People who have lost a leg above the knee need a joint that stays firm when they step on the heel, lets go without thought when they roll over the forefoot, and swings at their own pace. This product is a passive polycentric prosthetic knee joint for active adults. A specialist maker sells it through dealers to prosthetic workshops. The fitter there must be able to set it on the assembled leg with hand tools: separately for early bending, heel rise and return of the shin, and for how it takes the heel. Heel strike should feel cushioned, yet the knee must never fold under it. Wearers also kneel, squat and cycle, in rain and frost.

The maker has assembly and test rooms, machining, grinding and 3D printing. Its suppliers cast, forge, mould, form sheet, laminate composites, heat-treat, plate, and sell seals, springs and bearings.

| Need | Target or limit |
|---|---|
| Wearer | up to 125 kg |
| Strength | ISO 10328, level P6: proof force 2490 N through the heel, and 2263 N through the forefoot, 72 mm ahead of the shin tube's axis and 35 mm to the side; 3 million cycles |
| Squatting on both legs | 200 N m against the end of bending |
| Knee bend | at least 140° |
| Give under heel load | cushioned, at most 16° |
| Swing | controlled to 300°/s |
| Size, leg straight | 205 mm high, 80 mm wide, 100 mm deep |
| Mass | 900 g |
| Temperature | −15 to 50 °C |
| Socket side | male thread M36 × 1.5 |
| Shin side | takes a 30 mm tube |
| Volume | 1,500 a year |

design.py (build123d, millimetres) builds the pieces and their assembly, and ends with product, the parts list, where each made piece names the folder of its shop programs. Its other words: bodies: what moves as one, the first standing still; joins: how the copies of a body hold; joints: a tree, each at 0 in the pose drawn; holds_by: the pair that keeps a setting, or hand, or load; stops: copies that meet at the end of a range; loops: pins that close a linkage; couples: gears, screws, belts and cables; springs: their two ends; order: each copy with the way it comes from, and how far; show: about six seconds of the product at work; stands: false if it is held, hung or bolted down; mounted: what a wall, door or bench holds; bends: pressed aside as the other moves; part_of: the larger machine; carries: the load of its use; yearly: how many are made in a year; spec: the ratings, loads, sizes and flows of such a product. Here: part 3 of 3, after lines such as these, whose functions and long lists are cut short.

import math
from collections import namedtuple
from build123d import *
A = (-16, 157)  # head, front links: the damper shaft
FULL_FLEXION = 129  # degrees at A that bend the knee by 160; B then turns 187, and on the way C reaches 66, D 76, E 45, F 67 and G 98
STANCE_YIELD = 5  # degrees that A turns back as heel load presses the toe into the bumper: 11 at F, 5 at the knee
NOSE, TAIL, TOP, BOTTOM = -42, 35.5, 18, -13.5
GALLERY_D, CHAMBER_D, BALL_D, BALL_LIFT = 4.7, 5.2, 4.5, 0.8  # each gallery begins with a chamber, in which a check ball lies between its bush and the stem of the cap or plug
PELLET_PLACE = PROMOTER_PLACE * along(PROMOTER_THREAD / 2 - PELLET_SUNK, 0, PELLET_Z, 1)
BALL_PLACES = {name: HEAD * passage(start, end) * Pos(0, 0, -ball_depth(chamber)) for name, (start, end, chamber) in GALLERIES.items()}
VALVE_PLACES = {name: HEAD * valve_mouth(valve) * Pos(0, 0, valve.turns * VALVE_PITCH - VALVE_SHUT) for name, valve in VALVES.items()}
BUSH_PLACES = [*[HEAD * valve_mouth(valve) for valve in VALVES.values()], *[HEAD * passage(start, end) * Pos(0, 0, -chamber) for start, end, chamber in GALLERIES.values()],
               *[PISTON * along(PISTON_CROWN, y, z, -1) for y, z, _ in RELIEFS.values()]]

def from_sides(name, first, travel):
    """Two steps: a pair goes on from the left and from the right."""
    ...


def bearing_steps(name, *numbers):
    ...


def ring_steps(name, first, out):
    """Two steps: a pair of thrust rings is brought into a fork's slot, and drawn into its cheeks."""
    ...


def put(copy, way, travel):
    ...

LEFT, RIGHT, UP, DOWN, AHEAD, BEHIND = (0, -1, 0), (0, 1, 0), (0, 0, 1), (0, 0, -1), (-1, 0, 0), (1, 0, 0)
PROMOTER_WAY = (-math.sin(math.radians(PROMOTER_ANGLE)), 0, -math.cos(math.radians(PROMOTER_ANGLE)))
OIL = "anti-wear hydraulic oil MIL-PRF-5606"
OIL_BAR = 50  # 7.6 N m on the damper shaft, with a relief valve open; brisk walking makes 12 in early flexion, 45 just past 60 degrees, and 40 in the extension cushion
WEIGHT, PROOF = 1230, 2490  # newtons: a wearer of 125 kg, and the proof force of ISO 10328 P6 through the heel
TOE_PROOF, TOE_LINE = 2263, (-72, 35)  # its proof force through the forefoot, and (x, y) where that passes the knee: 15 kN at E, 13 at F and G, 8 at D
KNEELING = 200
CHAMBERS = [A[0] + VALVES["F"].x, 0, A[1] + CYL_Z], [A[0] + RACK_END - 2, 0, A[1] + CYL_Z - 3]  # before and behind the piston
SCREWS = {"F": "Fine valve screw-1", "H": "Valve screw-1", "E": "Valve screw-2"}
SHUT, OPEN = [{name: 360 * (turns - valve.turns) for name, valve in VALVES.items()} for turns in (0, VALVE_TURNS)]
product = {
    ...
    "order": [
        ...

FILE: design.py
        {"group": "promoter", "steps": [{"put": ["Promoter screw-1"]}, put("Extension promoter-1", [-v for v in PROMOTER_WAY], 10), put("Locking pellet-1", Plane(PELLET_PLACE).z_dir, 5)]},
        {"group": "balance unit", "steps": [{"put": ["Balance unit-1"]}, *from_sides("Main thrust ring", 1, 5), *ring_steps("Link thrust ring", 3, BEHIND), put("@promoter", PROMOTER_WAY, 25)]},
        {"group": "linkage", "steps": [
            {"put": ["Back link-1"]}, put("@bottom link", DOWN, 30), put("Lock axle-1", LEFT, 45), *bearing_steps("Main bearing", 5, 6),
            put("@balance unit", AHEAD, 40), put("Link axle-2", LEFT, 45), *bearing_steps("Link bearing", 3, 4)]},
        *[{"group": f"valve {name}", "steps": [{"put": [SCREWS[name]]}, put(f"Valve O-ring-{n}", -Plane(place).z_dir, 15)]} for n, (name, place) in enumerate(VALVE_PLACES.items(), 1)],
        {"group": "gallery cap", "steps": [{"put": ["Gallery cap-1"]}, put("Cap O-ring-1", BEHIND, 20)]},
        {"group": "gallery plug", "steps": [{"put": ["Gallery plug-1"]}, put("Gallery O-ring-1", AHEAD, 25)]},
        {"group": "piston", "steps": [
            {"put": ["Rack piston-1"]}, *[put(copy, AHEAD, 15) for copy in ("Relief spring-1", "Relief ball-1", "Valve bush-6", "Relief ball-2", "Relief spring-2", "Valve bush-7")],
            put("Piston O-ring-1", AHEAD, 15), put("Piston ring-1", AHEAD, 15)]},
        {"group": "front plug", "steps": [{"put": ["Cylinder plug-1"]}, put("Plug O-ring-1", BEHIND, 10)]},
        {"group": "top plug", "steps": [{"put": ["Cylinder plug-2"]}, put("Plug O-ring-2", DOWN, 10), put("Compensator-1", DOWN, 10)]},
        {"group": "head", "steps": [
            {"put": ["Head-1"]}, put("Passage plug-1", LEFT, 10), put("Passage plug-2", RIGHT, 10), put("Passage plug-3", UP, 10), put("Passage plug-4", UP, 10), *ring_steps("Link thrust ring", 1, BEHIND),
            # The shaft goes in with its keyways upright and the piston 0.8 mm off the end of the open cylinder; a tooth out, they would lean by 24 degrees.
            put("@piston", AHEAD, 60), put("Damper shaft-1", LEFT, 55),
            *from_sides("Seal washer", 1, 30), *from_sides("Shaft O-ring", 1, 30), *from_sides("Seal washer", 3, 30), *bearing_steps("Main bearing", 1, 2),
            *[put(f"@valve {name}", Plane(place).z_dir, 20) for name, place in VALVE_PLACES.items()],
            *[put(f"Valve bush-{n}", Plane(place).z_dir, 55) for n, place in enumerate(BUSH_PLACES[:5], 1)],
            *[put(f"Check ball-{n}", Plane(place).z_dir, 55) for n, place in enumerate(BALL_PLACES.values(), 1)], put("@gallery plug", BEHIND, 50),
            # Between top plug and gallery cap the head is filled under vacuum with about 10 cm3 of oil, which is not drawn
            put("@front plug", AHEAD, 15), put("@top plug", UP, 15), put("@gallery cap", AHEAD, 25), put("Front disc-1", AHEAD, 5), put("Valve sticker-1", RIGHT, 5)]},
        {"group": "left link", "steps": [{"put": ["Left front link-1"]}, *bearing_steps("Main bearing", 3)]},
        {"group": "right link", "steps": [{"put": ["Right front link-1"]}, *bearing_steps("Main bearing", 4)]},
        {"put": ["Chassis-1"]}, put("@linkage", BEHIND, 60), put("Bottom axle-1", LEFT, 65), put("Main axle-1", LEFT, 70), put("Nose axle-1", LEFT, 60), *bearing_steps("Ear bearing", 1, 2),
        *from_sides("End washer", 1, 10), *from_sides("End screw with thread lock", 1, 15),
        put("@head", AHEAD, 40), put("Link axle-1", LEFT, 45), *bearing_steps("Link bearing", 1, 2),
        *from_sides("Thrust washer", 1, 15), *from_sides("Thrust washer", 3, 15), put("Shaft key-1", UP, 5), put("Shaft key-2", UP, 5), put("@left link", LEFT, 20), put("@right link", RIGHT, 20),
        *from_sides("Axle cap with thread lock", 1, 15),
        put("Bumper shim-1", AHEAD, 25), put("Stance bumper-1", AHEAD, 25), put("Bumper cover-1", AHEAD, 15),
        put("Tube insert-1", DOWN, 30), put("Clamp screw with thread lock-1", LEFT, 40),
    ],
    "show": [{"move": {"A": -STANCE_YIELD}, "seconds": 0.5}, {"move": {"A": 0}, "seconds": 0.5}, {"move": {"A": 85}, "seconds": 1.1}, {"move": {"A": 0}, "seconds": 0.9},
             {"move": {"A": FULL_FLEXION}, "seconds": 1.8}, {"move": {"A": 0}, "seconds": 1.6}],
    "carries": [{"on": ["Head-1"], "newtons": WEIGHT}],
    "spec": {"grams": 900, "celsius": [-15, 50], "mates": [["Head-1", "M36x1.5"]],
             "loads": [{"in": "Head-1", "bar": OIL_BAR}, {"on": "Head-1", "newtons": PROOF, "way": DOWN}, {"on": "Head-1", "newtons": TOE_PROOF, "way": DOWN, "at": [*TOE_LINE, A[1] + TOP]},
                       {"joint": "B", "newton_metres": KNEELING}],
             # Flexion drives the oil rearward through F and H, extension forward through E; each shuts the other's ball.
             "flows": [{"of": OIL, "bar": OIL_BAR, "in": start, "out": end, "open": {ball: BALL_LIFT}, "shut": {ball: BALL_LIFT, **{f"valve {name}": SHUT[name] for name in valves}}}
                       for (start, end), ball, valves in ((CHAMBERS, "extension ball", "FH"), (CHAMBERS[::-1], "flexion ball", "E"))]},
}
